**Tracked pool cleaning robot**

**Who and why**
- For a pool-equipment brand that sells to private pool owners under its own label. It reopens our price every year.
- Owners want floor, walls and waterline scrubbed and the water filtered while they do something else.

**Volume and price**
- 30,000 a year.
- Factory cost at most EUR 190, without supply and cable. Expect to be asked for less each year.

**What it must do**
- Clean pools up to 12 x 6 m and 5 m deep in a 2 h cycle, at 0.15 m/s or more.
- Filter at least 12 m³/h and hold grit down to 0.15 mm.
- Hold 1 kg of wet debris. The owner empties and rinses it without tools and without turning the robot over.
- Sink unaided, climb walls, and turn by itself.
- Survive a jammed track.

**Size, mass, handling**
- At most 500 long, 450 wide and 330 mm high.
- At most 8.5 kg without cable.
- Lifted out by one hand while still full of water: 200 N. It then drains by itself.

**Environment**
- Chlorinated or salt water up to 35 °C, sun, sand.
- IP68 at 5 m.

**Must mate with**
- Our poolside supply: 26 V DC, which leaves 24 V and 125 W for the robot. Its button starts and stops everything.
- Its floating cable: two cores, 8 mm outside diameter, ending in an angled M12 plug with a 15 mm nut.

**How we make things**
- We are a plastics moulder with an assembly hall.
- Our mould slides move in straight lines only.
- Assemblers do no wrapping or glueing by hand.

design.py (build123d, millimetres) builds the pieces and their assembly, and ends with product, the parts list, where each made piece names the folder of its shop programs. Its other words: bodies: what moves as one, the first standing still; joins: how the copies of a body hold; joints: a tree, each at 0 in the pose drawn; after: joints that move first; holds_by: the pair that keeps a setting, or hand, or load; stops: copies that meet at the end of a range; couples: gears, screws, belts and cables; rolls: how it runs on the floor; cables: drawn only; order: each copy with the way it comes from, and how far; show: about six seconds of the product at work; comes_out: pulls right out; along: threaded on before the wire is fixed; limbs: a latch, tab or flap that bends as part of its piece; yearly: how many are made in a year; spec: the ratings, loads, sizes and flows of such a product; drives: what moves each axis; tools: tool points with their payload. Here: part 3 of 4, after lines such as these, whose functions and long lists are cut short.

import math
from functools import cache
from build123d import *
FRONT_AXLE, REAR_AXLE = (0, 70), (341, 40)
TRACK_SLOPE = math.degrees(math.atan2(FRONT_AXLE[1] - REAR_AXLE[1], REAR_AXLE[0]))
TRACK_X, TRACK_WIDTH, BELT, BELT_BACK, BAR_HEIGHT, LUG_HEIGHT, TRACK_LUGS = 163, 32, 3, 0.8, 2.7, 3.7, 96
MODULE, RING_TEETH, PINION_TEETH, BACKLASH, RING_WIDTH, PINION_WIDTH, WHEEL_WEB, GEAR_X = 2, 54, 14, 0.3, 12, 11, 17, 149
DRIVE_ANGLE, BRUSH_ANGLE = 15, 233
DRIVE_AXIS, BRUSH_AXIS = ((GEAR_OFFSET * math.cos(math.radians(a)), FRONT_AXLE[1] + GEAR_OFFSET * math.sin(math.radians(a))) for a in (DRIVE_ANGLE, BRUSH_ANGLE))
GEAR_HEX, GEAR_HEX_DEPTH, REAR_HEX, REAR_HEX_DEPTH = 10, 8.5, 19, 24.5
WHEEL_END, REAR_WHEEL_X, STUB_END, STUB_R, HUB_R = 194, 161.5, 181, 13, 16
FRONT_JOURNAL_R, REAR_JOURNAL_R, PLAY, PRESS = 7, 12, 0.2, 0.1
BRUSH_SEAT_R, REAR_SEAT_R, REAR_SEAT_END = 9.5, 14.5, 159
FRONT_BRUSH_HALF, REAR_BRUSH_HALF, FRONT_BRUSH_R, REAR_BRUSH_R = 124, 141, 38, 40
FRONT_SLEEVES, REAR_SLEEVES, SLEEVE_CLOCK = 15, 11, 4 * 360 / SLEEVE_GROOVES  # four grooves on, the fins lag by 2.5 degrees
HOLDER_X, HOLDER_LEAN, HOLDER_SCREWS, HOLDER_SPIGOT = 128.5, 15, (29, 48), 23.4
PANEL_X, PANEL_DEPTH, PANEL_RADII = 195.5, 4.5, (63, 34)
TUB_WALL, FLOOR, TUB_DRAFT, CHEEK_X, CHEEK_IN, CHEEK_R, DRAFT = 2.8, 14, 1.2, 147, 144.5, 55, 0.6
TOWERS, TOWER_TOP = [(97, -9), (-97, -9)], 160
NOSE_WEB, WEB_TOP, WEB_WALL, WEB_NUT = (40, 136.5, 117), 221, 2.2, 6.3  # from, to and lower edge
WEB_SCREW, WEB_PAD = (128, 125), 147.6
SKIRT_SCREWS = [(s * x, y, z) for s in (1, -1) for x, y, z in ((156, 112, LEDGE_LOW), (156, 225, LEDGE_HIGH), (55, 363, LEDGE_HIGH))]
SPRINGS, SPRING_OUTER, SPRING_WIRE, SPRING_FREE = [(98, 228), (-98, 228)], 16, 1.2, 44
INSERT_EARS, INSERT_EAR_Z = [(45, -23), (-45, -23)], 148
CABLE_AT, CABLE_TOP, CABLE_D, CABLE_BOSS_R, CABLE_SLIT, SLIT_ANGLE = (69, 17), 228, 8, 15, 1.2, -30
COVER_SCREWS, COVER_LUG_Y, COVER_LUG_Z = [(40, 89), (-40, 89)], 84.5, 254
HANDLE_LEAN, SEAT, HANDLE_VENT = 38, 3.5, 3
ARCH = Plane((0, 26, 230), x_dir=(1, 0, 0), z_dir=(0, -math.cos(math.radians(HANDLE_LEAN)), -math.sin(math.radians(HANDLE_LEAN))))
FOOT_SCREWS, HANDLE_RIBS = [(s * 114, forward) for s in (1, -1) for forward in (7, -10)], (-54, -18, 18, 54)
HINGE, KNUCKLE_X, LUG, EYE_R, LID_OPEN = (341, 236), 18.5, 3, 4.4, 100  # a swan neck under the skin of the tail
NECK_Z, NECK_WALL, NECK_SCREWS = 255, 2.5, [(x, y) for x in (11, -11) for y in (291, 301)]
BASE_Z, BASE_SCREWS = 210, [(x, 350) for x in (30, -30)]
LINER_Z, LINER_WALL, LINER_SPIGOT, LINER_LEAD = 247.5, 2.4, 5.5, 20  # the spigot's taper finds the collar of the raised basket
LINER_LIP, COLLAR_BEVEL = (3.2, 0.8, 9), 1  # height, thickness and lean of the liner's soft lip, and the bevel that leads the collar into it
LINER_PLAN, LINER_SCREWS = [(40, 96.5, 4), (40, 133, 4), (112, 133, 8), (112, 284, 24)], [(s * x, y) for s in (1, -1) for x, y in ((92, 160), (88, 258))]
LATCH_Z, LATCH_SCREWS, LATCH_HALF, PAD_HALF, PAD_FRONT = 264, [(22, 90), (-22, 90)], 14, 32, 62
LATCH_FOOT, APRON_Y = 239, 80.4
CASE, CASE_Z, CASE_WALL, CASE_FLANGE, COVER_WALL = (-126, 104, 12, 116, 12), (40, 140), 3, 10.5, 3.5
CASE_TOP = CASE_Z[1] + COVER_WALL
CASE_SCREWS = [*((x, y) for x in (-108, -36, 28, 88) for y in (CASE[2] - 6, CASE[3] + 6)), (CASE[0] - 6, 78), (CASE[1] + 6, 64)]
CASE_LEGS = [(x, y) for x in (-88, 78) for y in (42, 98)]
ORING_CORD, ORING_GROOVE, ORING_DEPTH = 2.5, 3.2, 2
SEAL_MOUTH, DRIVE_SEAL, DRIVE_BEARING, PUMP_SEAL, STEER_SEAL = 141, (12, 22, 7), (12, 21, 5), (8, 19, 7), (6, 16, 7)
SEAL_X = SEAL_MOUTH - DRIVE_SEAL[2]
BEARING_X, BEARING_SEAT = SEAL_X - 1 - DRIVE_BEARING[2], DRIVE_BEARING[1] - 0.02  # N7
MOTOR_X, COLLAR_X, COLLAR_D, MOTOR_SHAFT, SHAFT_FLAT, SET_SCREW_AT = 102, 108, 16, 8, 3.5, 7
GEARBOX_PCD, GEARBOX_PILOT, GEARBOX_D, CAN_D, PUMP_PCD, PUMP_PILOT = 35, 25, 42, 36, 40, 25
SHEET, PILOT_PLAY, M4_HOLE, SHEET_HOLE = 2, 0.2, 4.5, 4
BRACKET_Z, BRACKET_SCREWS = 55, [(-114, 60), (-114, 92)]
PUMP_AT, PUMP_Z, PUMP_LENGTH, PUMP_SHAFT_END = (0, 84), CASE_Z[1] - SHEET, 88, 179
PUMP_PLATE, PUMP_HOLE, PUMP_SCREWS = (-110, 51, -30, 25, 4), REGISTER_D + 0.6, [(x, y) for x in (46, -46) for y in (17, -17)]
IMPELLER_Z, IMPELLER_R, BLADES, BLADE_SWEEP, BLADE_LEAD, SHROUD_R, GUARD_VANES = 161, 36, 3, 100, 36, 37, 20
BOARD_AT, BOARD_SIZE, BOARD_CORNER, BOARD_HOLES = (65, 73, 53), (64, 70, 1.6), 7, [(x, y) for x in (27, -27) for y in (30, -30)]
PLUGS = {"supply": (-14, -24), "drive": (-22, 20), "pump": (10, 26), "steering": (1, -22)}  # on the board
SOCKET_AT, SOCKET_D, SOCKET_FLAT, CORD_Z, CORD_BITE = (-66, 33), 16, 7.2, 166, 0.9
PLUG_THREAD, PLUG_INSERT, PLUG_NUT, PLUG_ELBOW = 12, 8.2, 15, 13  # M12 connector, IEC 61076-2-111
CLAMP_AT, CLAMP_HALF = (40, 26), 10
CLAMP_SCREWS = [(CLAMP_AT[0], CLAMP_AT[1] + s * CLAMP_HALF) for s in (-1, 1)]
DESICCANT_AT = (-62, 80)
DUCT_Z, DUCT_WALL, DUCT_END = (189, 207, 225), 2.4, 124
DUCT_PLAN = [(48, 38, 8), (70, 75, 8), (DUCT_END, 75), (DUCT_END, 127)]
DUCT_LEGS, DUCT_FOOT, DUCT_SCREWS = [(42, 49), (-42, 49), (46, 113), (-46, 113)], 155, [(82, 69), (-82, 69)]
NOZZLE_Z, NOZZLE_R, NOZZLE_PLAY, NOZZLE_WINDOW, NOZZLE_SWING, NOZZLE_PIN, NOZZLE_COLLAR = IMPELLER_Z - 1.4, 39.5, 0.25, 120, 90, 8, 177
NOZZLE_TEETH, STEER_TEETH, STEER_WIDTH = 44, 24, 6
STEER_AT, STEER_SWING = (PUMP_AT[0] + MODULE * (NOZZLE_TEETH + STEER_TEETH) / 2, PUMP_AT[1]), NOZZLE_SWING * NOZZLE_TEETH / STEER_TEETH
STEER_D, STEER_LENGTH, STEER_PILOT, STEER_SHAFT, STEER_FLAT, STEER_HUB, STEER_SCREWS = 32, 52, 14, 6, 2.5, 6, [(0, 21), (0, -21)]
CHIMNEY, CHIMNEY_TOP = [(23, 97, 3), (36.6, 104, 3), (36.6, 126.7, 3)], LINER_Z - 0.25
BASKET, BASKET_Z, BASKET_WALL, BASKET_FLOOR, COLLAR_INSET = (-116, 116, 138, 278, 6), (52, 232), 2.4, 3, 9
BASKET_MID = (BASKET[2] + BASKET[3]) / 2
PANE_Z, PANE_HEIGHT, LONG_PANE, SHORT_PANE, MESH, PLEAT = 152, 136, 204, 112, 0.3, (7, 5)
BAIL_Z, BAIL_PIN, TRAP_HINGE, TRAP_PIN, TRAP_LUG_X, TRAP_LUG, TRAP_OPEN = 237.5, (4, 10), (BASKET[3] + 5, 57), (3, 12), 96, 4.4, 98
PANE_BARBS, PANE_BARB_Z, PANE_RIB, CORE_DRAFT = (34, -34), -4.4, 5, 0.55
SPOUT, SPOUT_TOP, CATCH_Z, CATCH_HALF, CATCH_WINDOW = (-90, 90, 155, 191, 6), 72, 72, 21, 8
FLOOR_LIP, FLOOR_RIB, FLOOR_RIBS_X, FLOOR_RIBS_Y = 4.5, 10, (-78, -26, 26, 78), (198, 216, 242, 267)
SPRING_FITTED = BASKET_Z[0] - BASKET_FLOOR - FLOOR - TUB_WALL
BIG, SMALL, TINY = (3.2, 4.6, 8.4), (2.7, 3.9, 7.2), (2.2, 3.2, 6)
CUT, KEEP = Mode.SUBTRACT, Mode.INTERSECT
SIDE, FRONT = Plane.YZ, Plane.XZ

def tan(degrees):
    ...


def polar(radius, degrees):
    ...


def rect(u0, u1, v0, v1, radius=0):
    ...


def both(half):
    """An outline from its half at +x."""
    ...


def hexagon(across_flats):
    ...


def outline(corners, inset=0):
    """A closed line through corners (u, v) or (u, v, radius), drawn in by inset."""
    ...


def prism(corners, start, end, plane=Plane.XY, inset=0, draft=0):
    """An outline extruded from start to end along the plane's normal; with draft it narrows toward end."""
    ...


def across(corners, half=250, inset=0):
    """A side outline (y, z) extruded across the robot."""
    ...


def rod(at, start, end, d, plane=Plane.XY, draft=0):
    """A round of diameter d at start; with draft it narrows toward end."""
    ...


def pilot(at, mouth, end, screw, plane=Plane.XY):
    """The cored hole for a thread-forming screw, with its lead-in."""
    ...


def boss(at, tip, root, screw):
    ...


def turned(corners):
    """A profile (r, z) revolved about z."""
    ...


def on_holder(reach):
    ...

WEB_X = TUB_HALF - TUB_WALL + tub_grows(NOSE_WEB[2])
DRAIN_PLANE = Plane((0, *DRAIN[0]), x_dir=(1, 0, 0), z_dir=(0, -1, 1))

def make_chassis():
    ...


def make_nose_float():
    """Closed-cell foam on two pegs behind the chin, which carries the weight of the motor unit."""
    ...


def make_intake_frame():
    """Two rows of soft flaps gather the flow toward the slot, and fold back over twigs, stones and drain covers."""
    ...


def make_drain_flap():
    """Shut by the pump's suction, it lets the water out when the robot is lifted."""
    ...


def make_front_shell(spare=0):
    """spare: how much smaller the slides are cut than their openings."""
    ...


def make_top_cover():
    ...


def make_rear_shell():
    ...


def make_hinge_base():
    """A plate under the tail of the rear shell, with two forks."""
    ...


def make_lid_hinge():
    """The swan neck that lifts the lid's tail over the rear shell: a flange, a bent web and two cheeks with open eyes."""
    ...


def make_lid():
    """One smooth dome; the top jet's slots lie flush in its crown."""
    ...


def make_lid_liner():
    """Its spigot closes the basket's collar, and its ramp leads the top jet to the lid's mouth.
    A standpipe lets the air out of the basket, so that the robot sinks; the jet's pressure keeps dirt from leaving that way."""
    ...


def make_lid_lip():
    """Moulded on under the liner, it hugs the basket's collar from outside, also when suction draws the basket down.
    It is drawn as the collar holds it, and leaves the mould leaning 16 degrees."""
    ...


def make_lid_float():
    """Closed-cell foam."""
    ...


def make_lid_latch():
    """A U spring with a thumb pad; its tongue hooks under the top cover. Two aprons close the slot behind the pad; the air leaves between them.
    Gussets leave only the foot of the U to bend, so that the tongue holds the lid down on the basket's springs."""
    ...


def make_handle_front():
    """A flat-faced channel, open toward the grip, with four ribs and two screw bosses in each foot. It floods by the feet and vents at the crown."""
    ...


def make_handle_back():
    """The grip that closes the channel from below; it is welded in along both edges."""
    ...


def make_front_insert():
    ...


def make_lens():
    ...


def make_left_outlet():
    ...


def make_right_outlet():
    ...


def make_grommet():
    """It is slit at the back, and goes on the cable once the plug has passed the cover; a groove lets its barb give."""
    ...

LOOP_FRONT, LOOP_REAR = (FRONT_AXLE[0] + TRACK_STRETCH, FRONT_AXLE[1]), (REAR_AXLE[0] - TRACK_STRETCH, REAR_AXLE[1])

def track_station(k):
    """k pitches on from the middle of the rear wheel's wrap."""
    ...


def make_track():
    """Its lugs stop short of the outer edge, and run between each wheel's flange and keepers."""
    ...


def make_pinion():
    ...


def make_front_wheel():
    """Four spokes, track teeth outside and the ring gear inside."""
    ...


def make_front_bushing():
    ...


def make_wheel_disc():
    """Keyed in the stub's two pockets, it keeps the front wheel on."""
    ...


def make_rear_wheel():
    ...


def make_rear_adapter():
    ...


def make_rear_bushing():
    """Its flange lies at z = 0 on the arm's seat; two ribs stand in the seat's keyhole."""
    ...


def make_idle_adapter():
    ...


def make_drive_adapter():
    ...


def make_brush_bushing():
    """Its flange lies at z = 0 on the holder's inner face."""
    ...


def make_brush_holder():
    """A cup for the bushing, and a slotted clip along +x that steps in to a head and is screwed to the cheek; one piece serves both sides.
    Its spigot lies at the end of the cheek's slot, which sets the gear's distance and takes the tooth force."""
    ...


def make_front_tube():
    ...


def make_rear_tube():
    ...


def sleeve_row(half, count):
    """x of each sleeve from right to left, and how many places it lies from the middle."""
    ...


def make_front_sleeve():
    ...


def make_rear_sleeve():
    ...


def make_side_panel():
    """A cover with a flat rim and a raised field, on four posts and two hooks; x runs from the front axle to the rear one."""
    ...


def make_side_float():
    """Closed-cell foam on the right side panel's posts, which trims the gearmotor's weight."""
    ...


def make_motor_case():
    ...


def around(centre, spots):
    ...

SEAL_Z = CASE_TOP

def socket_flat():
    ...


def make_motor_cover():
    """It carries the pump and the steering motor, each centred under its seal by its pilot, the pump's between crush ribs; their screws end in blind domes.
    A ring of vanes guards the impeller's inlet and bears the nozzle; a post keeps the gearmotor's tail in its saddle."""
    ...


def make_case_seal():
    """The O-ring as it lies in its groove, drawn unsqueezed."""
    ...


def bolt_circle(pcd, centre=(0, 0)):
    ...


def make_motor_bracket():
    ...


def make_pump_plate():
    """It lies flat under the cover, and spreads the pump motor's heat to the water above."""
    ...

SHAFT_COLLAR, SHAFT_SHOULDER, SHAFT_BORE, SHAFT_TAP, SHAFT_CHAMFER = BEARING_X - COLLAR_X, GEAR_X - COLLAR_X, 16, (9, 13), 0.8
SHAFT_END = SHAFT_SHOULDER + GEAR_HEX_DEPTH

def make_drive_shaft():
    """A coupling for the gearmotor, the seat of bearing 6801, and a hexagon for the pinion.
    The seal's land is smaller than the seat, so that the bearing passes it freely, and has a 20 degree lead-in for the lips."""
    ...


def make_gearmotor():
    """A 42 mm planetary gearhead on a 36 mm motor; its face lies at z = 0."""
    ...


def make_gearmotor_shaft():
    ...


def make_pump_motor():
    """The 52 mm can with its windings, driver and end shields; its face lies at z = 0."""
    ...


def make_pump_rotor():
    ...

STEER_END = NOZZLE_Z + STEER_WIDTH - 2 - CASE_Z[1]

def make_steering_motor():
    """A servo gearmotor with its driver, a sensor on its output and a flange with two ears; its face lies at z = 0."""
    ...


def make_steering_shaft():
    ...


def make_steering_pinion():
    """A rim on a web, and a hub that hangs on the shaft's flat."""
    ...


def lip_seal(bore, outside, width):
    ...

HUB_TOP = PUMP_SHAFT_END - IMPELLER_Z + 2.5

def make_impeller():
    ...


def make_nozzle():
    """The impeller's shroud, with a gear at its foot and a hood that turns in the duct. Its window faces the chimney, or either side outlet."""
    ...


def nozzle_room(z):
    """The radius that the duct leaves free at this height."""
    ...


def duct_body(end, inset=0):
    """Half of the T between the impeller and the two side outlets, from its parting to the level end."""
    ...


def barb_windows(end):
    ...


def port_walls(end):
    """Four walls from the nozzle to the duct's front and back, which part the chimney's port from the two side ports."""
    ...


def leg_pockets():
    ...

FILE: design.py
def collar_bore():
    r = nozzle_room(NOZZLE_COLLAR)
    return rod(PUMP_AT, NOZZLE_COLLAR, DUCT_Z[0] + DUCT_WALL, 2 * r, draft=DRAFT).fuse(rod(PUMP_AT, NOZZLE_COLLAR, NOZZLE_COLLAR + 1, 2 * r + 1.6, draft=45))


def make_jet_duct():
    low, mid, _ = DUCT_Z
    with BuildPart() as duct:
        add([duct_body(low), rod(PUMP_AT, low, NOZZLE_COLLAR, 2 * NOZZLE_R + 5, draft=DRAFT)])
        add([rod(at, DUCT_FOOT, low, 12, draft=-DRAFT) for at in DUCT_LEGS])
        add([prism(rect(x - 5, x + 5, y - 5, y + 7.5, 2), mid, mid - 2.5) for x, y in DUCT_SCREWS])
        add([rod(at, mid - 12, mid - 1, SMALL[2], draft=-1) for at in DUCT_SCREWS])
        add([duct_body(low, DUCT_WALL).cut(*port_walls(low)), collar_bore(), *leg_pockets(), *barb_windows(low)], mode=CUT)
        add([*(rod(at, DUCT_FOOT, DUCT_FOOT + 3, SMALL[1]) for at in DUCT_LEGS), *(pilot(at, mid, mid - 12, SMALL) for at in DUCT_SCREWS)], mode=CUT)
    return duct.part


def make_impeller_cover():
    _, mid, top = DUCT_Z
    middle = (CHIMNEY[0][1] + CHIMNEY[-1][1]) / 2
    finger_bar = prism(rect(-CHIMNEY[-1][0], CHIMNEY[-1][0], middle - 1, middle + 1), LINER_Z, LINER_Z - 10, draft=1)
    with BuildPart() as cover:
        add([duct_body(top), prism(both(CHIMNEY), top, CHIMNEY_TOP, draft=DRAFT), rod(PUMP_AT, top, top + 6, NOZZLE_PIN + 5, draft=2)])
        add([prism(rect(x - 5, x + 5, y - 5, y + 7.5, 2), mid, mid + 2.5) for x, y in DUCT_SCREWS])
        add([boss(at, COVER_LUG_Z, top, SMALL) for at in COVER_SCREWS])
        add([duct_body(top, DUCT_WALL).cut(*port_walls(top)), prism(both(CHIMNEY), top - DUCT_WALL, LINER_Z, inset=DUCT_WALL - 0.2, draft=DRAFT).cut(finger_bar), *barb_windows(top)], mode=CUT)
        add([rod(PUMP_AT, top - DUCT_WALL, top + 3.8, NOZZLE_PIN + 2 * PLAY, draft=DRAFT), *(rod(at, mid, mid + 3, SMALL[1]) for at in DUCT_SCREWS)], mode=CUT)
        for y, way, reach in ((DUCT_PLAN[0][1] + DUCT_WALL + 0.2, 1, 34), (DUCT_PLAN[3][1] - DUCT_WALL - 0.2, -1, 60)):
            tongue = across([(y - way, mid), (y, mid), (y + way * 0.3, mid - 3), (y + way * 2, mid - 3), (y + way * 2.4, top - 1), (y - way, top - 1)])
            add([tongue & prism(rect(x - 1.1, x + 1.1, y - 5, y + 5), top, mid - 4, draft=DRAFT) for x in (-reach, reach)])
    return cover.part


def make_cable_clamp():
    with BuildPart() as clamp:
        add(prism(rect(-4.5, 4.5, -14.2, 14.2, 4), 0, 2.5))
        add(rod((0, 1.7), -4.5, 4.5, CABLE_D + 4.6, SIDE) & prism(rect(-4, 4, -8, 8), 0, 10, draft=2))
        add([rod((0, 1.7), -5, 5, CABLE_D, SIDE), prism(rect(-5, 5, -CABLE_D / 2, CABLE_D / 2), 0, 1.7)], mode=CUT)
        with Locations(*((0, s * CLAMP_HALF, 2.5) for s in (1, -1))):
            Hole(SMALL[1] / 2, 3)
    return clamp.part


def plug_key():
    return prism(rect(PLUG_INSERT / 2 - 0.8, PLUG_THREAD / 2 - 1, -0.7, 0.7), 4, 12)


def make_socket():
    """A sealed M12 panel socket, clocked by a flat on its thread; its flange lies at z = 0."""
    with BuildPart() as socket:
        add(turned([(0, -14), (SOCKET_D / 2, -14), (SOCKET_D / 2, 0), (12, 0), (12, 2.5), (PLUG_THREAD / 2, 2.5), (PLUG_THREAD / 2, 12), (0, 12)]))
        add([socket_flat(), rod((0, 0), 4, 12, PLUG_INSERT)], mode=CUT)
        add([rod((0, y), -14, -18, 2) for y in (-3, 3)])
        add(plug_key())
    return socket.part


def make_plug():
    """The cable's angled M12 plug with its keyway and knurled coupling nut; z as for the socket."""
    level, elbow = CORD_Z - CASE_TOP, PLUG_ELBOW / 2
    with BuildPart() as plug:
        add([rod((0, 0), 3, 13, PLUG_NUT), turned([(0, 13), (elbow, 13), (elbow, level + elbow, elbow - 1), (0, level + elbow)]), rod((0, level), 0, 20, PLUG_ELBOW - 1, SIDE, 3)])
        add([rod((0, 0), 3, 12, PLUG_THREAD).cut(rod((0, 0), 4, 12, PLUG_INSERT)), plug_key()], mode=CUT)
    return plug.part


def make_board():
    with BuildPart() as board:
        with BuildSketch():
            RectangleRounded(*BOARD_SIZE[:2], BOARD_CORNER)
            with Locations(*BOARD_HOLES):
                Circle(TINY[1] / 2, mode=CUT)
        extrude(amount=BOARD_SIZE[2])
    return board.part


def make_desiccant():
    with BuildPart() as packet:
        Box(31, 51, 9, align=(Align.CENTER, Align.CENTER, Align.MIN))
        fillet(packet.edges(), 3.5)
    return packet.part


# ======== filter basket
def pane(width, centre=0, height=PANE_Z):
    return rect(centre - width / 2, centre + width / 2, height - PANE_HEIGHT / 2, height + PANE_HEIGHT / 2, 4)


def basket_windows():
    """What each of the four slides forms, by the way it leaves."""
    bail = rod((0, BAIL_Z), -BASKET[2] + 5, -BASKET[3] - 5, BAIL_PIN[0] + 2 * PLAY, FRONT)
    trap = rod(TRAP_HINGE, -130, 130, TRAP_PIN[0] - PRESS, SIDE)
    return {"+X": [prism(pane(SHORT_PANE, BASKET_MID), 130, BASKET[1] - 5, SIDE), trap & prism(rect(TRAP_LUG_X - 1, 140, 0, 400), 0, 300)],
            "-X": [prism(pane(SHORT_PANE, BASKET_MID), -130, BASKET[0] + 5, SIDE), trap & prism(rect(-140, 1 - TRAP_LUG_X, 0, 400), 0, 300)],
            "-Y": [prism(pane(LONG_PANE), -120, -BASKET[2] - 5, FRONT), bail & prism(rect(-9, 9, 0, BASKET[2] + 13), 0, 300)],
            "+Y": [prism(pane(LONG_PANE), -300, -BASKET[3] + 5, FRONT), bail & prism(rect(-9, 9, BASKET[3] - 13, 400), 0, 300)]}


def make_basket_frame():
    low, top = BASKET_Z
    with BuildPart() as frame:
        add([prism(rect(*BASKET), low, top), prism(rect(*BASKET[:4], 13), top, LINER_Z - COLLAR_BEVEL, inset=COLLAR_INSET, draft=1),
             prism(rect(*BASKET[:4], 13), LINER_Z - COLLAR_BEVEL, LINER_Z, inset=COLLAR_INSET + 0.3, draft=45)])
        lug = [(BASKET[3] - 1, low + 0.4), (TRAP_HINGE[0] + 4.4, low + 0.6, 4.2), (TRAP_HINGE[0] + 4.4, TRAP_HINGE[1] + 4.4, 4.2), (BASKET[3] - 1, TRAP_HINGE[1] + 4.6)]
        add([across(lug) & prism(rect(s * TRAP_LUG_X, s * (TRAP_LUG_X + TRAP_LUG), 40, 70), 1 - BASKET[3], -295, FRONT, draft=DRAFT) for s in (1, -1)])
        add(across([(BASKET[2] + 1, CATCH_Z), (BASKET[2] - 1.2, CATCH_Z), (BASKET[2] - 1.2, CATCH_Z - 1), (BASKET[2], CATCH_Z - 5), (BASKET[2] + 1, CATCH_Z - 5)], 6))
        add([prism(rect(*BASKET), low, top - 2.5, inset=BASKET_WALL, draft=CORE_DRAFT), prism(rect(*BASKET[:4], 13), top - 2.5, LINER_Z, inset=COLLAR_INSET + 2.6, draft=-1)], mode=CUT)
        add([hole for holes in basket_windows().values() for hole in holes], mode=CUT)
    return frame.part


TRAP_HEEL = polar(8, math.degrees(math.acos((BASKET[3] - TRAP_HINGE[0]) / 8)) - TRAP_OPEN)  # meets the basket's wall when the floor is open
TRAP_EAR = [(TRAP_HINGE[0] + u, TRAP_HINGE[1] + v, *r) for u, v, *r in ((-9, -8), (2, -8), TRAP_HEEL, (-4.2, 4.2, 4), (-4.4, -5), (-9, -5))]

FINGER_LIP = [(BASKET[2] + u, CATCH_Z + v) for u, v in ((-1.9, 4.4), (-0.6, 5.9), (-4.6, 10.4), (-5.7, 9.3))]


def floor_lip():
    """It stands inside the frame all round; on the hinge's side it leans, to swing clear."""
    top, (x0, x1, y0, y1, r) = BASKET_Z[0], BASKET
    outer = [outline(rect(x0, x1, y0, y1 - lean, r), BASKET_WALL + gap).moved(Pos(0, 0, z)) for lean, gap, z in ((0, 0.1, top), (1.3, 0.5, top + FLOOR_LIP))]
    return Solid.make_loft(outer, ruled=True).cut(prism(rect(x0, x1, y0, y1 - 1.1, r), top, top + FLOOR_LIP, inset=BASKET_WALL + 2, draft=-1))


def catch_taper():
    """The sides of the catch's window and of the finger lip over it."""
    return prism(rect(-CATCH_WINDOW, CATCH_WINDOW, BASKET[2] - 14, BASKET[2] + 1), BASKET_Z[0] - BASKET_FLOOR, CATCH_Z + 12, draft=3.5)


def make_basket_floor():
    """Ribbed underneath; against the pump's suction its edges bear on the chassis's rests."""
    top = BASKET_Z[0]
    under, tab = top - BASKET_FLOOR, BASKET[2] - 0.3
    with BuildPart() as floor:
        add([prism(rect(*BASKET), under, top), prism(rect(*SPOUT), top, SPOUT_TOP, draft=DRAFT), floor_lip()])
        add([prism(rect(-104, 104, y - 1, y + 1), under, under - FLOOR_RIB, draft=1) for y in FLOOR_RIBS_Y])
        add([prism(rect(x - 1, x + 1, FLOOR_RIBS_Y[0], FLOOR_RIBS_Y[-1]), under, under - FLOOR_RIB, draft=1) for x in FLOOR_RIBS_X])
        add(prism(rect(*SPOUT), under, SPOUT_TOP, inset=2, draft=DRAFT), mode=CUT)
        add([rod(at, under, under - 3, SPRING_OUTER - 2 * SPRING_WIRE - 0.8, draft=15).cut(rod(at, under, under - 3, 9)) for at in SPRINGS])
        add([across(TRAP_EAR) & prism(rect(s * x, s * (x + 3.65), 270, 300), under, top + 12, draft=DRAFT) for s in (1, -1) for x in (TRAP_LUG_X - 3.9, TRAP_LUG_X + TRAP_LUG + 0.25)])
        add(rod(TRAP_HINGE, -130, 130, TRAP_PIN[0] + 0.2, SIDE), mode=CUT)
        add([prism(rect(-CATCH_HALF, CATCH_HALF, tab - 2, tab + 0.1), under, CATCH_Z + 6, draft=DRAFT), prism(rect(-CATCH_HALF, CATCH_HALF, tab - 1, tab + 2), under, top), across(FINGER_LIP) & catch_taper().moved(Pos(0, 1, 0))])
        add(catch_taper() & across(rect(100, 150, 0, CATCH_Z + 0.1)), mode=CUT)
    return floor.part


def make_basket_handle():
    """A ribbed bail that folds round the basket's collar; its pivots lie on y."""
    half, reach, leg, high = (BASKET[3] - BASKET[2]) / 2 - 1.4, BASKET[1], 7, BAIL_Z - BASKET_Z[1]
    plan = [(-high, -half), (reach, -half, 10), (reach, half, 10), (-high, half), (-high, half - leg), (reach - leg, half - leg, 3), (reach - leg, leg - half, 3), (-high, leg - half)]
    with BuildPart() as handle:
        for way in (1, -1):
            add(prism(plan, 0, way * high, draft=1))
            add(prism([(5, v, *r) if u < 0 else (u, v, *r) for u, v, *r in plan], way * high, way * 1.1, inset=2, draft=1), mode=CUT)
        add(prism(rect(-high + 0.2, reach + 10, -high - 0.01, high + 0.01, high - 0.2), -100, 100, FRONT), mode=KEEP)
        add(rod((0, 0), -100, 100, BAIL_PIN[0] - PRESS, FRONT), mode=CUT)
    return handle.part


def mesh_line(width, pleated):
    """(x, z) along the medium's inner face."""
    edge, half = width / 2 - 2.5, width / 2 - 5.5
    count = round(2 * half / PLEAT[0]) * 2
    folds = [(-half + 2 * half * k / count, -PLEAT[1] * (k % 2)) for k in range(count + 1)]
    return [(-edge, 0), *folds * pleated, (edge, 0)]


def medium(width, pleated):
    line = mesh_line(width, pleated)
    with BuildPart() as sheet:
        add(prism([*line, *((x, z - MESH * (1 + pleated)) for x, z in line[::-1])], 2.5 - PANE_HEIGHT / 2, PANE_HEIGHT / 2 - 2.5, FRONT))
    return sheet.part


def over_medium(width, pleated):
    """The room on the medium's inner side."""
    line = mesh_line(width, pleated)
    return prism([*line, (line[-1][0], 3), (line[0][0], 3)], 2.5 - PANE_HEIGHT / 2, PANE_HEIGHT / 2 - 2.5, FRONT)


def filter_panel(width, bays, pleated):
    """A frame moulded over its medium. Its flange lies at z = 0 on the inside of the basket's wall, where the flow presses it; four barbs hold it at rest."""
    window, depth, over, edge = pane(width, 0, 0), 6 + pleated, over_medium(width, pleated), width / 2
    bars = [width * (k / bays - 0.5) for k in range(1, bays)]
    grid = [rect(-edge, edge, -1.3, 1.3), *(rect(x - 1.3, x + 1.3, -PANE_HEIGHT / 2, PANE_HEIGHT / 2) for x in bars)]
    ribs = [prism(corners, PANE_RIB, -depth, draft=-1.5) for corners in grid] + [rod((x, PANE_HEIGHT / 2 - 5), 2, 0, 16) for x in bars[::2]]
    barb = [(-1, PANE_BARB_Z + 0.7), (-0.17, PANE_BARB_Z + 0.7), (0.5, PANE_BARB_Z), (-0.3, PANE_BARB_Z - 1.4), (-1, PANE_BARB_Z - 1.4)]
    with BuildPart() as panel:
        add([prism(window, 0, 2, inset=-3.5), prism(window, 0, -depth, inset=0.1, draft=1)])
        add([prism([(s * (edge + u), z) for u, z in barb], y - 6, y + 6, FRONT) for s in (1, -1) for y in PANE_BARBS])
        add((prism(window, 2, -depth, inset=3.6, draft=1.5) & over).cut(*ribs), mode=CUT)
        add(prism(window, -depth, 2, inset=3.6, draft=1.5).cut(over), mode=CUT)
        add([prism(corners, PANE_RIB, 2, draft=-1.5) for corners in grid])
        add(medium(width, pleated), mode=CUT)
    return panel.part


def make_long_panel():
    return filter_panel(LONG_PANE, 4, False)


def make_end_panel():
    return filter_panel(SHORT_PANE, 1, True)


VALVE_FOOT = BASKET_Z[0] - BASKET_FLOOR - 1.2

def valve_body(inset=0):
    middle, narrows = (SPOUT[2] + SPOUT[3]) / 2, (SPOUT_TOP - VALVE_FOOT) * tan(DRAFT)
    lips = rect(SPOUT[0] + 6, SPOUT[1] - 6, middle - 1.6, middle + 1.6, 1.5)
    rows = [(rect(*SPOUT), 1.9, VALVE_FOOT), (rect(*SPOUT), 1.9 + narrows, SPOUT_TOP + 2), (lips, 0, SPOUT_TOP + 36)]
    return Solid.make_loft([outline(corners, wall + inset).moved(Pos(0, 0, z)) for corners, wall, z in rows], ruled=True)


def make_inlet_valve():
    """A duckbill that the flow opens, held in the spout between flange and bead; the chassis's intake reaches up into it, through a lip that hugs it."""
    with BuildPart() as valve:
        add([valve_body(), prism(rect(*SPOUT), VALVE_FOOT, BASKET_Z[0] - BASKET_FLOOR, inset=-0.5), prism(rect(*SPOUT), SPOUT_TOP, SPOUT_TOP + 1.8, inset=1.5, draft=22)])
        add(valve_body(1), mode=CUT)
        add(prism(rect(*SPOUT), VALVE_FOOT, VALVE_FOOT + 1, inset=2).cut(prism(rect(*SPOUT), VALVE_FOOT, VALVE_FOOT + 1, inset=3.45, draft=5)))
    return valve.part


# ======== standard parts, origin under the head
def screw(d, length, head, height, point):
    with BuildPart() as part:
        add(turned([(0, -length), (d / 2 - min(point / 2, 0.4 * d), -length), (d / 2, point - length), (d / 2, 0), (head / 2, 0), (head / 2, height / 2), (head / 3, height), (0, height)]))
        add([prism(rect(-u, u, -v, v), height, height / 2) for u, v in ((head / 4, d / 9), (d / 9, head / 4))], mode=CUT)
    return part.part


def tapping(d, length):
    return screw(d, length, round(1.9 * d, 1), 0.83 * d, 0.8 * d)


def nut(d, across_flats, height):
    with BuildPart() as part:
        add(prism(hexagon(across_flats), 0, height))
        Hole(d / 2)
    return part.part


def ring(bore, outside, length):
    with BuildPart() as part:
        Cylinder(outside / 2, length, align=(Align.CENTER, Align.CENTER, Align.MIN))
        Hole(bore / 2)
    return part.part


def pin(d, length):
    with BuildPart() as part:
        Cylinder(d / 2, length, align=(Align.CENTER, Align.CENTER, Align.MIN))
        chamfer(part.edges().filter_by(GeomType.CIRCLE), d / 10)
    return part.part


def headed_pin(d, length):
    with BuildPart() as part:
        add(turned([(0, -length), (0.4 * d, -length), (d / 2, 0.1 * d - length), (d / 2, 0), (0.875 * d, 0), (0.875 * d, 0.65 * d, 0.6 * d), (0, 0.65 * d)]))
    return part.part


def flanged_insert(d, barrel, length):
    """Its flange bears at z = 0."""
    with BuildPart() as part:
        add([rod((0, 0), 0, -length, barrel), rod((0, 0), 0, 3, barrel + 2.7)])
        Hole(d / 2)
    return part.part


def set_screw(d, length):
    with BuildPart() as part:
        add(turned([(0, -length), (0.39 * d, -length), (d / 2, 0.12 * d - length), (d / 2, 0), (0, 0)]))
        add(prism(hexagon(d / 2), 0, -0.39 * d), mode=CUT)
    return part.part


def make_basket_spring():
    return ring(SPRING_OUTER - 2 * SPRING_WIRE, SPRING_OUTER, SPRING_FITTED)


# ======== places
def on_axis(x, at, turn=0, way=None):
    """On a cross axis at (y, z): the piece's z points outward, its x stands at turn from +y toward +z."""
    return Plane((x, *at), x_dir=(0, *polar(1, turn)), z_dir=(way or math.copysign(1, x), 0, 0)).location


def from_above(at, z):
    return Pos(*at, z)


def from_below(at, z):
    return Location((*at, z), (180, 0, 0))


def in_basket(at, inward):
    """On the drafted inner face of the basket's wall, behind this point of its outer face."""
    way, wall = Vector(inward), BASKET_WALL + (PANE_Z - BASKET_Z[0]) * tan(CORE_DRAFT)
    return Plane(Vector(*at, PANE_Z) + way * wall, x_dir=(-way.Y, way.X, 0), z_dir=(way.X, way.Y, -tan(CORE_DRAFT))).location


def meshing(angle):
    """The turn of a pinion that stands at this angle in the ring gear."""
    return angle + (FRONT_TURN - angle) * RING_TEETH / PINION_TEETH


FRONT_TURN, REAR_TURN = track_station(TRACK_LUGS / 2)[1], track_station(0)[1]
DRIVE_TURN = 90 + math.remainder(meshing(DRIVE_ANGLE) - 90, 360 / PINION_TEETH)  # the set screw looks up
BRUSH_TURN, STEER_TURN = meshing(BRUSH_ANGLE), 180 / STEER_TEETH
SIDES = (1, -1)

if __name__ == "__main__":
    here = Location()
    big, small, short, tiny = tapping(4.2, 16), tapping(3.5, 13), tapping(3.5, 9.5), tapping(2.9, 9.5)
    m3, m4 = screw(3, 6, 5.6, 2.4, 0.4), screw(4, 8, 8, 3.1, 0.5)
    track, front_wheel, rear_wheel, pinion, panel = make_track(), make_front_wheel(), make_rear_wheel(), make_pinion(), make_side_panel()
    front_bushing, rear_bushing, brush_bushing, disc = make_front_bushing(), make_rear_bushing(), make_brush_bushing(), make_wheel_disc()
    holder, rear_adapter, spring = make_brush_holder(), make_rear_adapter(), make_basket_spring()
    long_panel, end_panel, mesh, pleats = make_long_panel(), make_end_panel(), medium(LONG_PANE, False), medium(SHORT_PANE, True)
    long_places = [in_basket((0, y), (0, s)) for s, y in zip(SIDES, BASKET[2:4])]
    end_places = [in_basket((s * BASKET[1], BASKET_MID), (-s, 0)) for s in SIDES]
    bail_pin, trap_pin = headed_pin(*BAIL_PIN), pin(*TRAP_PIN)
    front_sleeve, rear_sleeve, web_nut = make_front_sleeve(), make_rear_sleeve(), flanged_insert(4, WEB_NUT, WEB_WALL)
    drive_shaft, loop = on_axis(-COLLAR_X, DRIVE_AXIS, DRIVE_TURN), Location((*LOOP_FRONT, 0), (0, 0, REAR_TURN)).inverse()
    assembly = Compound(children=[
        here * make_chassis(),  # Chassis
        here * make_intake_frame(),  # Intake frame
        DRAIN_PLANE.location * make_drain_flap(),  # Drain flap
        *[from_above(at, FLOOR + TUB_WALL) * spring for at in SPRINGS],  # Basket spring
        here * make_nose_float(),  # Nose float
        here * make_front_shell(),  # Front shell
        *[from_below(at, TOWER_TOP - TUB_WALL) * big for at in TOWERS],  # Tower screw
        *[on_axis(s * (WEB_X - WEB_WALL - 0.12), WEB_SCREW, way=-s) * web_nut for s in SIDES],  # Web nut
        *[on_axis(s * WEB_PAD, WEB_SCREW) * m4 for s in SIDES],  # Web screw
        ARCH.location * make_handle_front(),  # Handle front
        ARCH.location * make_handle_back(),  # Handle back
        *[ARCH.location * Location((x, -SEAT, forward), (90, 0, 0)) * big for x, forward in FOOT_SCREWS],  # Handle screw
        here * make_front_insert(),  # Front insert
        *[from_below(at, INSERT_EAR_Z) * small for at in INSERT_EARS],  # Insert screw
        here * make_lens(),  # Lens
        here * make_left_outlet(),  # Left outlet
        here * make_right_outlet(),  # Right outlet
        here * make_top_cover(),  # Top cover
        *[from_above(at, COVER_LUG_Z + 2.5) * small for at in COVER_SCREWS],  # Top cover screw
        from_above(CABLE_AT, CABLE_TOP) * make_grommet(),  # Grommet
        here * make_rear_shell(),  # Rear shell
        *[from_below((x, y), z - TUB_WALL + max(abs(x) - 140, 0) / 80) * big for x, y, z in SKIRT_SCREWS],  # Skirt screw
        here * make_hinge_base(),  # Hinge base
        *[from_below(at, BASE_Z) * big for at in BASE_SCREWS],  # Hinge base screw
        here * make_lid(),  # Lid
        here * make_lid_hinge(),  # Lid hinge
        *[from_below(at, NECK_Z) * small for at in NECK_SCREWS],  # Lid hinge screw
        here * make_lid_liner(),  # Lid liner
        here * make_lid_lip(),  # Lid lip
        *[from_below(at, LINER_Z) * small for at in LINER_SCREWS],  # Liner screw
        Pos(0, 0, LINER_Z + LINER_WALL) * make_lid_float(),  # Lid float
        here * make_lid_latch(),  # Lid latch
        *[from_below(at, LATCH_Z) * short for at in LATCH_SCREWS],  # Latch screw
        *[on_axis(s * TRACK_X, LOOP_FRONT, REAR_TURN) * loop * track for s in SIDES],  # Track
        *[on_axis(s * GEAR_X, FRONT_AXLE, FRONT_TURN) * front_wheel for s in SIDES],  # Front wheel
        *[on_axis(s * CHEEK_X, FRONT_AXLE) * front_bushing for s in SIDES],  # Front bushing
        *[on_axis(s * STUB_END, FRONT_AXLE) * disc for s in SIDES],  # Wheel disc
        *[on_axis(s * (STUB_END + 2.5), FRONT_AXLE) * big for s in SIDES],  # Disc screw
        *[on_axis(s * PANEL_X, FRONT_AXLE, -TRACK_SLOPE) * panel for s in SIDES],  # Side panel
        on_axis(-PANEL_X, FRONT_AXLE, -TRACK_SLOPE) * make_side_float(),  # Side float
        on_axis(0, REAR_AXLE, REAR_TURN) * make_rear_tube(),  # Rear tube
        *[on_axis(x, REAR_AXLE, REAR_TURN, 1) * rear_sleeve for x, _ in sleeve_row(REAR_BRUSH_HALF, REAR_SLEEVES)],  # Rear sleeve
        *[on_axis(s * REAR_BRUSH_HALF, REAR_AXLE, REAR_TURN) * rear_adapter for s in SIDES],  # Rear adapter
        *[on_axis(s * REAR_SEAT_END, REAR_AXLE) * rear_bushing for s in SIDES],  # Rear bushing
        *[on_axis(s * REAR_WHEEL_X, REAR_AXLE, REAR_TURN) * rear_wheel for s in SIDES],  # Rear wheel
        *[on_axis(s * (REAR_WHEEL_X + REAR_HEX_DEPTH + 2.5), REAR_AXLE) * big for s in SIDES],  # Rear wheel screw
        on_axis(0, BRUSH_AXIS, BRUSH_TURN) * make_front_tube(),  # Front tube
        *[on_axis(x, BRUSH_AXIS, BRUSH_TURN + SLEEVE_CLOCK * k, 1) * front_sleeve for x, k in sleeve_row(FRONT_BRUSH_HALF, FRONT_SLEEVES)],  # Front sleeve
        on_axis(FRONT_BRUSH_HALF, BRUSH_AXIS, BRUSH_TURN) * make_idle_adapter(),  # Idle adapter
        on_axis(-FRONT_BRUSH_HALF, BRUSH_AXIS, BRUSH_TURN) * make_drive_adapter(),  # Drive adapter
        *[on_axis(s * HOLDER_X, BRUSH_AXIS, 90 + HOLDER_LEAN) * brush_bushing for s in SIDES],  # Brush bushing
        *[on_axis(s * HOLDER_X, BRUSH_AXIS, 90 + HOLDER_LEAN) * holder for s in SIDES],  # Brush holder
        *[on_axis(s * CHEEK_X, on_holder(reach)) * small for s in SIDES for reach in HOLDER_SCREWS],  # Holder screw
        on_axis(-GEAR_X, DRIVE_AXIS, DRIVE_TURN) * pinion,  # Pinion-1
        on_axis(-GEAR_X, BRUSH_AXIS, BRUSH_TURN) * pinion,  # Pinion-2
        on_axis(-GEAR_X - PINION_WIDTH, DRIVE_AXIS) * m4,  # Pinion screw
        on_axis(-GEAR_X - PINION_WIDTH, BRUSH_AXIS) * big,  # Brush gear screw
        here * make_motor_case(),  # Motor case
        *[from_below(at, FLOOR) * big for at in CASE_LEGS],  # Leg screw
        on_axis(-BEARING_X, DRIVE_AXIS) * ring(DRIVE_BEARING[0], 14.9, DRIVE_BEARING[2]),  # Bearing inner ring
        on_axis(-BEARING_X, DRIVE_AXIS) * ring(15, DRIVE_BEARING[1], DRIVE_BEARING[2]),  # Bearing outer ring
        on_axis(-SEAL_X, DRIVE_AXIS) * lip_seal(*DRIVE_SEAL),  # Drive seal
        drive_shaft * make_drive_shaft(),  # Drive shaft
        drive_shaft * Location((SHAFT_FLAT + 4, 0, SET_SCREW_AT), (0, 90, 0)) * set_screw(4, 4),  # Set screw
        on_axis(-MOTOR_X, DRIVE_AXIS) * make_gearmotor(),  # Gearmotor
        on_axis(-MOTOR_X, DRIVE_AXIS, DRIVE_TURN) * make_gearmotor_shaft(),  # Gearmotor shaft
        here * make_motor_bracket(),  # Motor bracket
        *[on_axis(-MOTOR_X - SHEET, at) * m4 for at in bolt_circle(GEARBOX_PCD, DRIVE_AXIS)],  # Gearmotor screw
        *[from_above(at, BRACKET_Z + SHEET) * small for at in BRACKET_SCREWS],  # Bracket screw
        Pos(*BOARD_AT) * make_board(),  # Board
        *[Pos(*BOARD_AT) * from_above(at, BOARD_SIZE[2]) * tiny for at in BOARD_HOLES],  # Board screw
        from_above(DESICCANT_AT, CASE_Z[0] + CASE_WALL) * make_desiccant(),  # Desiccant
        Pos(0, 0, CASE_Z[1] - ORING_DEPTH / 2) * make_case_seal(),  # Case seal
        here * make_motor_cover(),  # Motor cover
        *[from_above(at, CASE_TOP) * small for at in CASE_SCREWS],  # Case screw
        from_above(PUMP_AT, SEAL_Z) * lip_seal(*PUMP_SEAL),  # Pump seal
        from_above(PUMP_AT, PUMP_Z) * make_pump_plate(),  # Pump plate
        *[from_below(at, PUMP_Z) * short for at in around(PUMP_AT, PUMP_SCREWS)],  # Plate screw
        from_above(PUMP_AT, PUMP_Z) * make_pump_motor(),  # Pump motor
        from_above(PUMP_AT, PUMP_Z) * make_pump_rotor(),  # Pump rotor
        *[from_above(at, PUMP_Z + SHEET) * m4 for at in bolt_circle(PUMP_PCD, PUMP_AT)],  # Pump screw
        from_above(PUMP_AT, IMPELLER_Z) * make_impeller(),  # Impeller
        from_above(PUMP_AT, IMPELLER_Z + HUB_TOP) * m4,  # Impeller screw
        from_above(STEER_AT, SEAL_Z) * lip_seal(*STEER_SEAL),  # Steering seal
        from_above(STEER_AT, CASE_Z[1]) * make_steering_motor(),  # Steering motor
        from_above(STEER_AT, CASE_Z[1]) * Rot(0, 0, STEER_TURN) * make_steering_shaft(),  # Steering shaft
        *[from_below(at, CASE_Z[1] - SHEET) * short for at in around(STEER_AT, STEER_SCREWS)],  # Steering motor screw
        from_above(STEER_AT, NOZZLE_Z) * Rot(0, 0, STEER_TURN) * make_steering_pinion(),  # Steering pinion
        from_above(STEER_AT, NOZZLE_Z + STEER_WIDTH) * m3,  # Steering pinion screw
        from_above(PUMP_AT, NOZZLE_Z) * make_nozzle(),  # Nozzle
        from_above(SOCKET_AT, CASE_TOP) * make_socket(),  # Socket
        from_below(SOCKET_AT, CASE_Z[1]) * nut(SOCKET_D, 22, 5),  # Socket nut
        from_above(SOCKET_AT, CASE_TOP) * make_plug(),  # Plug
        from_above(CLAMP_AT, CORD_Z - 2) * make_cable_clamp(),  # Cable clamp
        *[from_above(at, CORD_Z + 0.5) * small for at in CLAMP_SCREWS],  # Clamp screw
        here * make_jet_duct(),  # Jet duct
        *[from_above(at, DUCT_FOOT + 2.5) * small for at in DUCT_LEGS],  # Duct screw
        here * make_impeller_cover(),  # Impeller cover
        *[from_above(at, DUCT_Z[1] + 2.5) * small for at in DUCT_SCREWS],  # Impeller cover screw
        here * make_basket_frame(),  # Basket frame
        here * make_basket_floor(),  # Basket floor
        *[on_axis(s * (TRAP_LUG_X + (TRAP_LUG - TRAP_PIN[1]) / 2), TRAP_HINGE) * trap_pin for s in SIDES],  # Floor pin
        here * make_inlet_valve(),  # Inlet valve
        Pos(0, BASKET_MID, BAIL_Z) * make_basket_handle(),  # Basket handle
        *[Location((0, y + s * (COLLAR_INSET + 2.6 + PLAY), BAIL_Z), (-90 * s, 0, 0)) * bail_pin for s, y in zip(SIDES, BASKET[2:4])],  # Handle pin
        *[place * long_panel for place in long_places],  # Long panel
        *[place * mesh for place in long_places],  # Mesh
        *[place * end_panel for place in end_places],  # End panel
        *[place * pleats for place in end_places],  # Pleats
    ])


def copies(name, count):
    return [f"{name}-{k + 1}" for k in range(count)]


def put(names, way=None, travel=0, **more):
    """A step of the order of assembly."""
    return {"put": names.split(", ") if isinstance(names, str) else names, **({"from": way, "travel": travel} if way else {}), **more}


def tapped(start, end, d=4, pitch=0.7):
    return {"male": False, "d": d, "pitch": pitch, "from": start, "to": end}


UP, DOWN, LEFT, RIGHT, AHEAD, BEHIND = (0, 0, 1), (0, 0, -1), (1, 0, 0), (-1, 0, 0), (0, -1, 0), (0, 1, 0)
ALONG_LEG = tuple(-ARCH.y_dir)
WHITE, BLACK, SLATE, GREY, IVORY = "#f2f2f4 plastic", "#141416 plastic", "#3a3d45 plastic", "#b9bcc6 plastic", "#ece9e0 plastic"
POM, STAINLESS = "acetal (POM)", {"finish": "stainless steel", "material": "stainless steel 316"}
SLIDING = "HDPE"
MADE = {
    "Chassis": ("ASA", SLATE), "Intake frame": ("rubber EPDM", "black rubber"), "Drain flap": ("rubber EPDM", "black rubber"), "Basket spring": ("stainless steel 316", "stainless steel"),
    "Nose float": ("foam", "#2b2e34 foam"), "Front shell": ("ASA", WHITE), "Top cover": ("ASA", WHITE), "Handle front": ("ASA", WHITE), "Handle back": ("ASA", WHITE), "Front insert": ("PC", BLACK), "Lens": ("PC", "#232b3a plastic"),
    "Left outlet": ("ASA", "#26282d plastic"), "Right outlet": ("ASA", "#26282d plastic"), "Grommet": ("rubber EPDM", "black rubber"), "Rear shell": ("ASA", BLACK),
    "Lid": ("ASA", BLACK), "Lid liner": ("PP", SLATE), "Lid lip": ("TPE", "black rubber"), "Lid float": ("foam", "white foam"), "Lid latch": (POM, WHITE), "Lid hinge": (POM, SLATE), "Hinge base": ("PBT-GF30", SLATE),
    "Track": ("TPU", GREY), "Front wheel": (POM, "#2b2e34 plastic"), "Front bushing": (SLIDING, IVORY), "Wheel disc": (SLIDING, IVORY), "Side panel": ("ASA", "#363943 plastic"), "Side float": ("foam", "#2b2e34 foam"),
    "Rear tube": ("PVC", SLATE), "Rear sleeve": ("TPE", "#a4a6ab plastic"), "Rear adapter": (POM, SLATE), "Rear bushing": (SLIDING, IVORY), "Rear wheel": (POM, "#2b2e34 plastic"),
    "Front tube": ("PVC", SLATE), "Front sleeve": ("TPE", "#a4a6ab plastic"), "Idle adapter": (POM, SLATE), "Drive adapter": (POM, SLATE), "Brush bushing": (SLIDING, IVORY), "Brush holder": (POM, "#4a4f58 plastic"),
    "Pinion": (POM, IVORY), "Motor case": ("PBT-GF30", BLACK), "Motor cover": ("PBT-GF30", BLACK), "Drive shaft": ("stainless steel 316", "stainless steel"),
    "Motor bracket": ("galvanised steel DX51D", "zinc steel"), "Pump plate": ("galvanised steel DX51D", "zinc steel"), "Board": ("FR4", "green"), "Impeller": ("PA6-GF30", BLACK),
    "Cable clamp": ("PP", "#e3c81e plastic"), "Jet duct": ("PP", SLATE), "Impeller cover": ("ABS", SLATE), "Nozzle": (POM, IVORY), "Steering pinion": ("PA6-GF30", BLACK),
    "Basket frame": ("PP", IVORY), "Basket floor": ("PP", IVORY), "Basket handle": ("PP", IVORY), "Inlet valve": ("silicone", "black rubber"), "Long panel": ("PP", BLACK), "End panel": ("PP", BLACK),
}
# The set screw and the M3 and M4 screws come with a thread-locking patch.
STANDARD = {
    "TAPPING 4.2x16": ["Tower screw", "Handle screw", "Hinge base screw", "Skirt screw", "Disc screw", "Rear wheel screw", "Brush gear screw", "Leg screw"],
    "TAPPING 3.5x13": ["Insert screw", "Top cover screw", "Liner screw", "Lid hinge screw", "Bracket screw", "Case screw", "Holder screw", "Clamp screw", "Duct screw", "Impeller cover screw"],
    "TAPPING 3.5x9.5": ["Latch screw", "Plate screw", "Steering motor screw"], "TAPPING 2.9x9.5": ["Board screw"], "ISO7045 M4x8": ["Pinion screw", "Gearmotor screw", "Pump screw", "Impeller screw", "Web screw"],
    "ISO7045 M3x6": ["Steering pinion screw"], "ISO4026 M4x4": ["Set screw"],
    "BEARING 6801": ["Bearing inner ring", "Bearing outer ring"],
}
GEARMOTOR, PUMP_MOTOR = "geared DC motor 42 mm, 24 V 20 W, 95 rpm, 1.2 N m", "brushless DC motor 52 x 88 mm with built-in driver, stainless shaft and two ball bearings, 24 V 95 W, 2800 rpm, 0.25 N m"
STEERING_MOTOR = "servo gearmotor 32 x 52 mm with built-in driver, 360 degree position sensor and stainless shaft, 24 V 4 W, 40 rpm, 0.3 N m"
pieces = {name: {"folder": name.lower().replace(" ", "_"), "material": material, "finish": finish} for name, (material, finish) in MADE.items()}
pieces |= {name: {"bought": size, **STAINLESS} for size, names in STANDARD.items() for name in names}
pieces |= {
    "Gearmotor": {"bought": GEARMOTOR, "finish": "zinc steel", "grams": 585, "threads": [tapped([*at, 0], [*at, -9]) for at in bolt_circle(GEARBOX_PCD)]},
    "Gearmotor shaft": {"bought": GEARMOTOR, "finish": "steel", "grams": 15},
    "Pump motor": {"bought": PUMP_MOTOR, "finish": "zinc steel", "grams": 640, "threads": [tapped([*at, 0], [*at, -9]) for at in bolt_circle(PUMP_PCD)]},
    "Pump rotor": {"bought": PUMP_MOTOR, "finish": "stainless steel", "grams": 280, "threads": [tapped([0, 0, PUMP_SHAFT_END - PUMP_Z], [0, 0, PUMP_SHAFT_END - PUMP_Z - 10])]},
    "Steering motor": {"bought": STEERING_MOTOR, "finish": "zinc steel", "grams": 150},
    "Steering shaft": {"bought": STEERING_MOTOR, "finish": "stainless steel", "grams": 9, "threads": [tapped([0, 0, STEER_END], [0, 0, STEER_END - 8], 3, 0.5)]},
    "Web nut": {"bought": "flanged, knurled press-in insert M4 for plastics", **STAINLESS, "grams": 1.5, "threads": [tapped([0, 0, -WEB_WALL], [0, 0, 3])]},
    "Handle pin": {"bought": "round-head pin 4 x 10, grooved at its tip", **STAINLESS, "grams": 1.5},
    "Floor pin": {"bought": "centre-grooved pin ISO 8742 3 x 12", **STAINLESS, "grams": 0.7},
    "Drive seal": {"bought": "double-lip shaft seal 12 x 22 x 7", "material": "rubber NBR", "finish": "black rubber", "grams": 4},
    "Pump seal": {"bought": "double-lip shaft seal 8 x 19 x 7", "material": "rubber NBR", "finish": "black rubber", "grams": 3},
    "Steering seal": {"bought": "double-lip shaft seal 6 x 16 x 7", "material": "rubber NBR", "finish": "black rubber", "grams": 2},
    "Case seal": {"bought": "O-ring 203 x 2.5", "material": "rubber EPDM", "finish": "black rubber", "grams": 4},
    "Socket": {"bought": "IP68 panel socket M12 on an M16 thread with its gasket, 2 poles, 10 A", "material": "PA6", "finish": BLACK, "grams": 12, "threads": [{"male": True, "d": SOCKET_D, "pitch": 1.5, "from": [0, 0, 0], "to": [0, 0, -14]}]},
    "Socket nut": {"bought": "lock nut M16 x 1.5", "material": "PA6", "finish": IVORY, "grams": 2, "threads": [{"male": False, "d": SOCKET_D, "pitch": 1.5, "from": [0, 0, 0], "to": [0, 0, 5]}]},
    "Plug": {"bought": "IP68 angled cable plug M12 with coupling nut, 2 poles, 10 A", "material": "PA6", "finish": IVORY, "grams": 18},
    "Desiccant": {"bought": "silica gel packet 10 g", "material": "fabric", "finish": "#c8a56e paper", "grams": 11},
    "Mesh": {"bought": "polyester filter mesh 100 micron, cut to size", "material": "fabric", "finish": "white fabric", "grams": 3},
    "Pleats": {"bought": "pleated polyester filter medium 50 micron, cut to size", "material": "fabric", "finish": "white fabric", "grams": 6},
}
pieces["Drive shaft"]["threads"] = [tapped([0, 0, SHAFT_END], [0, 0, SHAFT_END - SHAFT_TAP[0]]), tapped([COLLAR_D / 2, 0, SET_SCREW_AT], [MOTOR_SHAFT / 2, 0, SET_SCREW_AT])]


def cross_hinge(name, moves, at, x=0, on="chassis", **more):
    return {"name": name, "type": "hinge", "on": on, "moves": moves, "at": [x, *at], "axis": LEFT, **more}


def sleeves(end, count):
    """The steps that slide the sleeves on a brush tube. In front each is clocked by the V of its fins, which sweeps dirt to the middle."""
    return [put(band, LEFT, 290) for band in copies(f"{end} sleeve", count)]


def running_gear(k, way):
    """The steps that fit one side's wheels and track; k is 1 on the left and 2 on the right. The track is stretched over the keepers, and wound on by turning the front wheel."""
    return [put(f"Rear bushing-{k}", way, 50), put(f"Rear wheel-{k}", way, 40), put(f"Rear wheel screw-{k}", way, 25), put(f"Front bushing-{k}", way, 40), put(f"Front wheel-{k}", way, 50),
            put(f"Wheel disc-{k}", way, 20), put(f"Disc screw-{k}", way, 30), put(f"Track-{k}", in_place="wound")]


def lead(plug, pitch, colours, slack, terminal, d=2):
    """Wires side by side from a plug on the board, through the points of their slack, to terminal(k) for k from -1 to 1."""
    wires = []
    for n, colour in enumerate(colours):
        k = 2 * n / (len(colours) - 1) - 1
        start = [BOARD_AT[0] + PLUGS[plug][0] + k * pitch * (len(colours) - 1) / 2, BOARD_AT[1] + PLUGS[plug][1], BOARD_AT[2] + BOARD_SIZE[2]]
        way = [[start, UP], [[*start[:2], start[2] + 16], UP], *([[v + 1.3 * k for v in at], heading] for at, heading in slack), terminal(k)]
        wires.append({"d": d, "finish": colour + " plastic", "through": [["chassis", *point] for point in way]})
    return wires


product = {
    "name": "Tracked pool cleaning robot",
    "yearly": 30000,
    "pieces": pieces,
    "bodies": {
        "chassis": ["Chassis-1"],
        "drive shaft": ["Gearmotor shaft-1", "Drive shaft-1", "Set screw-1", "Bearing inner ring-1", "Pinion-1", "Pinion screw-1"],
        "right wheel": ["Front wheel-2"],
        "left wheel": ["Front wheel-1"],
        "front roller": ["Front tube-1", *copies("Front sleeve", FRONT_SLEEVES), "Idle adapter-1", "Drive adapter-1", "Pinion-2", "Brush gear screw-1"],
        "rear roller": ["Rear tube-1", *copies("Rear sleeve", REAR_SLEEVES), *copies("Rear adapter", 2), *copies("Rear wheel", 2), *copies("Rear wheel screw", 2)],
        "impeller": ["Pump rotor-1", "Impeller-1", "Impeller screw-1"],
        "steering pinion": ["Steering shaft-1", "Steering pinion-1", "Steering pinion screw-1"],
        "nozzle": ["Nozzle-1"],
        "lid": ["Lid-1", "Lid liner-1", "Lid lip-1", "Lid float-1", "Lid latch-1", "Lid hinge-1", *copies("Lid hinge screw", 4), *copies("Liner screw", 4), *copies("Latch screw", 2)],
        "basket": ["Basket frame-1", *copies("Long panel", 2), *copies("Mesh", 2), *copies("End panel", 2), *copies("Pleats", 2), *copies("Floor pin", 2)],
        "basket handle": ["Basket handle-1", *copies("Handle pin", 2)],
        "basket floor": ["Basket floor-1", "Inlet valve-1"],
    },
    "joins": [
        ["Drain flap-1", "Chassis-1", "snap"], ["Intake frame-1", "Chassis-1", "snap"], ["Handle front-1", "Handle back-1", "weld"], ["Lens-1", "Front shell-1", "press"], ["Grommet-1", "Top cover-1", "snap"],
        *([f"{side} outlet-1", half, "snap"] for side in ("Left", "Right") for half in ("Jet duct-1", "Impeller cover-1")),
        ["Nose float-1", "Chassis-1", "press"], ["Lid float-1", "Lid liner-1", "press"], ["Lid lip-1", "Lid liner-1", "overmould"], ["Side float-1", "Side panel-2", "press"],
        *([band, f"{end} tube-1", "press"] for end, count in (("Front", FRONT_SLEEVES), ("Rear", REAR_SLEEVES)) for band in copies(f"{end} sleeve", count)), ["Idle adapter-1", "Front tube-1", "snap"], ["Drive adapter-1", "Front tube-1", "snap"],
        ["Bearing outer ring-1", "Motor case-1", "press"], ["Bearing inner ring-1", "Drive shaft-1", "press"], ["Drive seal-1", "Motor case-1", "press"], ["Pump seal-1", "Motor cover-1", "press"],
        ["Steering seal-1", "Motor cover-1", "press"], ["Desiccant-1", "Motor case-1", "press"], ["Inlet valve-1", "Basket floor-1", "snap"],
        ["Plug-1", "Socket-1", "press"],  # pushed home, then held by its coupling nut
        *([f"{a}-{k}", f"{b}-{k if each else 1}", how] for k in (1, 2) for a, b, each, how in (
            ("Basket spring", "Chassis", False, "press"), ("Web nut", "Front shell", False, "press"), ("Side panel", "Chassis", False, "snap"), ("Rear adapter", "Rear tube", False, "snap"),
            ("Rear bushing", "Chassis", False, "press"), ("Brush bushing", "Brush holder", True, "press"), ("Long panel", "Basket frame", False, "snap"), ("End panel", "Basket frame", False, "snap"),
            ("Long panel", "Mesh", True, "overmould"), ("End panel", "Pleats", True, "overmould"), ("Floor pin", "Basket frame", False, "press"), ("Handle pin", "Basket handle", False, "press"))),
    ],
    "joints": [
        cross_hinge("drive", "drive shaft", DRIVE_AXIS, -BEARING_X),
        cross_hinge("right wheel", "right wheel", FRONT_AXLE, -TRACK_X),
        cross_hinge("left wheel", "left wheel", FRONT_AXLE, TRACK_X),
        cross_hinge("front brush", "front roller", BRUSH_AXIS),
        cross_hinge("rear brush", "rear roller", REAR_AXLE),
        {"name": "pump", "type": "hinge", "on": "chassis", "moves": "impeller", "at": [*PUMP_AT, PUMP_Z], "axis": UP},  # anticlockwise from above, the left-handed blades lift the water and their drag tightens the screw
        {"name": "steering", "type": "hinge", "on": "chassis", "moves": "steering pinion", "at": [*STEER_AT, CASE_Z[1]], "axis": UP, "range": [-STEER_SWING, STEER_SWING]},
        {"name": "nozzle", "type": "hinge", "on": "chassis", "moves": "nozzle", "at": [*PUMP_AT, DUCT_Z[0]], "axis": UP},
        cross_hinge("lid", "lid", HINGE, range=[-LID_OPEN, 0], after={"latch": -5}, holds_by=["Lid latch-1", "Top cover-1"]),
        # Two springs press the basket up against the shut lid, and lift it a little when the lid opens; they are drawn at their fitted length
        {"name": "basket", "type": "slide", "on": "chassis", "moves": "basket", "at": [0, BASKET_MID, BASKET_Z[0]], "axis": UP, "range": [0, 250], "comes_out": True, "after": {"latch": -5, "lid": -LID_OPEN}, "holds_by": "hand"},
        {"name": "basket handle", "type": "hinge", "on": "basket", "moves": "basket handle", "at": [0, BASKET_MID, BAIL_Z], "axis": AHEAD, "range": [0, 180], "after": {"latch": -5, "lid": -LID_OPEN}, "holds_by": "hand"},
        cross_hinge("basket floor", "basket floor", TRAP_HINGE, on="basket", range=[0, TRAP_OPEN], after={"latch": -5, "lid": -LID_OPEN, "basket": 250, "floor catch": 4}, holds_by=["Basket floor-1", "Basket frame-1"]),
    ],

    "limbs": [
        {"name": "latch", "of": "Lid latch-1", "box": [[-40, 55, LATCH_FOOT + 4], [40, APRON_Y + 0.2, 280]], "at": [0, 74.5, LATCH_FOOT + 4], "axis": LEFT, "range": [-5, 0]},
        {"name": "floor catch", "of": "Basket floor-1", "box": [[-CATCH_HALF - 2, 130, BASKET_Z[0] + 0.5], [CATCH_HALF + 2, BASKET[2], 83]], "at": [0, BASKET[2] - 1.2, BASKET_Z[0] + 0.5], "axis": LEFT, "range": [0, 4]},
    ],
    "stops": [{"joint": "lid", "at": -LID_OPEN, "between": ["Lid hinge-1", "Rear shell-1"]}, {"joint": "basket floor", "at": TRAP_OPEN, "between": ["Basket floor-1", "Basket frame-1"]},
              *({"joint": "basket handle", "at": at, "between": ["Basket handle-1", "Basket frame-1"]} for at in (0, 180))],
    "couples": [
        {"follows": "right wheel", "drive": "drive", "ratio": PINION_TEETH / RING_TEETH, "between": ["Front wheel-2", "Pinion-1"]},
        {"follows": "front brush", "drive": "right wheel", "ratio": RING_TEETH / PINION_TEETH, "between": ["Pinion-2", "Front wheel-2"]},
        {"follows": "rear brush", "drive": "right wheel", "between": ["Rear wheel-2", "Front wheel-2"], "belt": "Track-2"},
        {"follows": "left wheel", "drive": "rear brush", "between": ["Front wheel-1", "Rear wheel-1"], "belt": "Track-1"},
        {"follows": "nozzle", "drive": "steering", "ratio": -STEER_TEETH / NOZZLE_TEETH, "between": ["Nozzle-1", "Steering pinion-1"]},
    ],
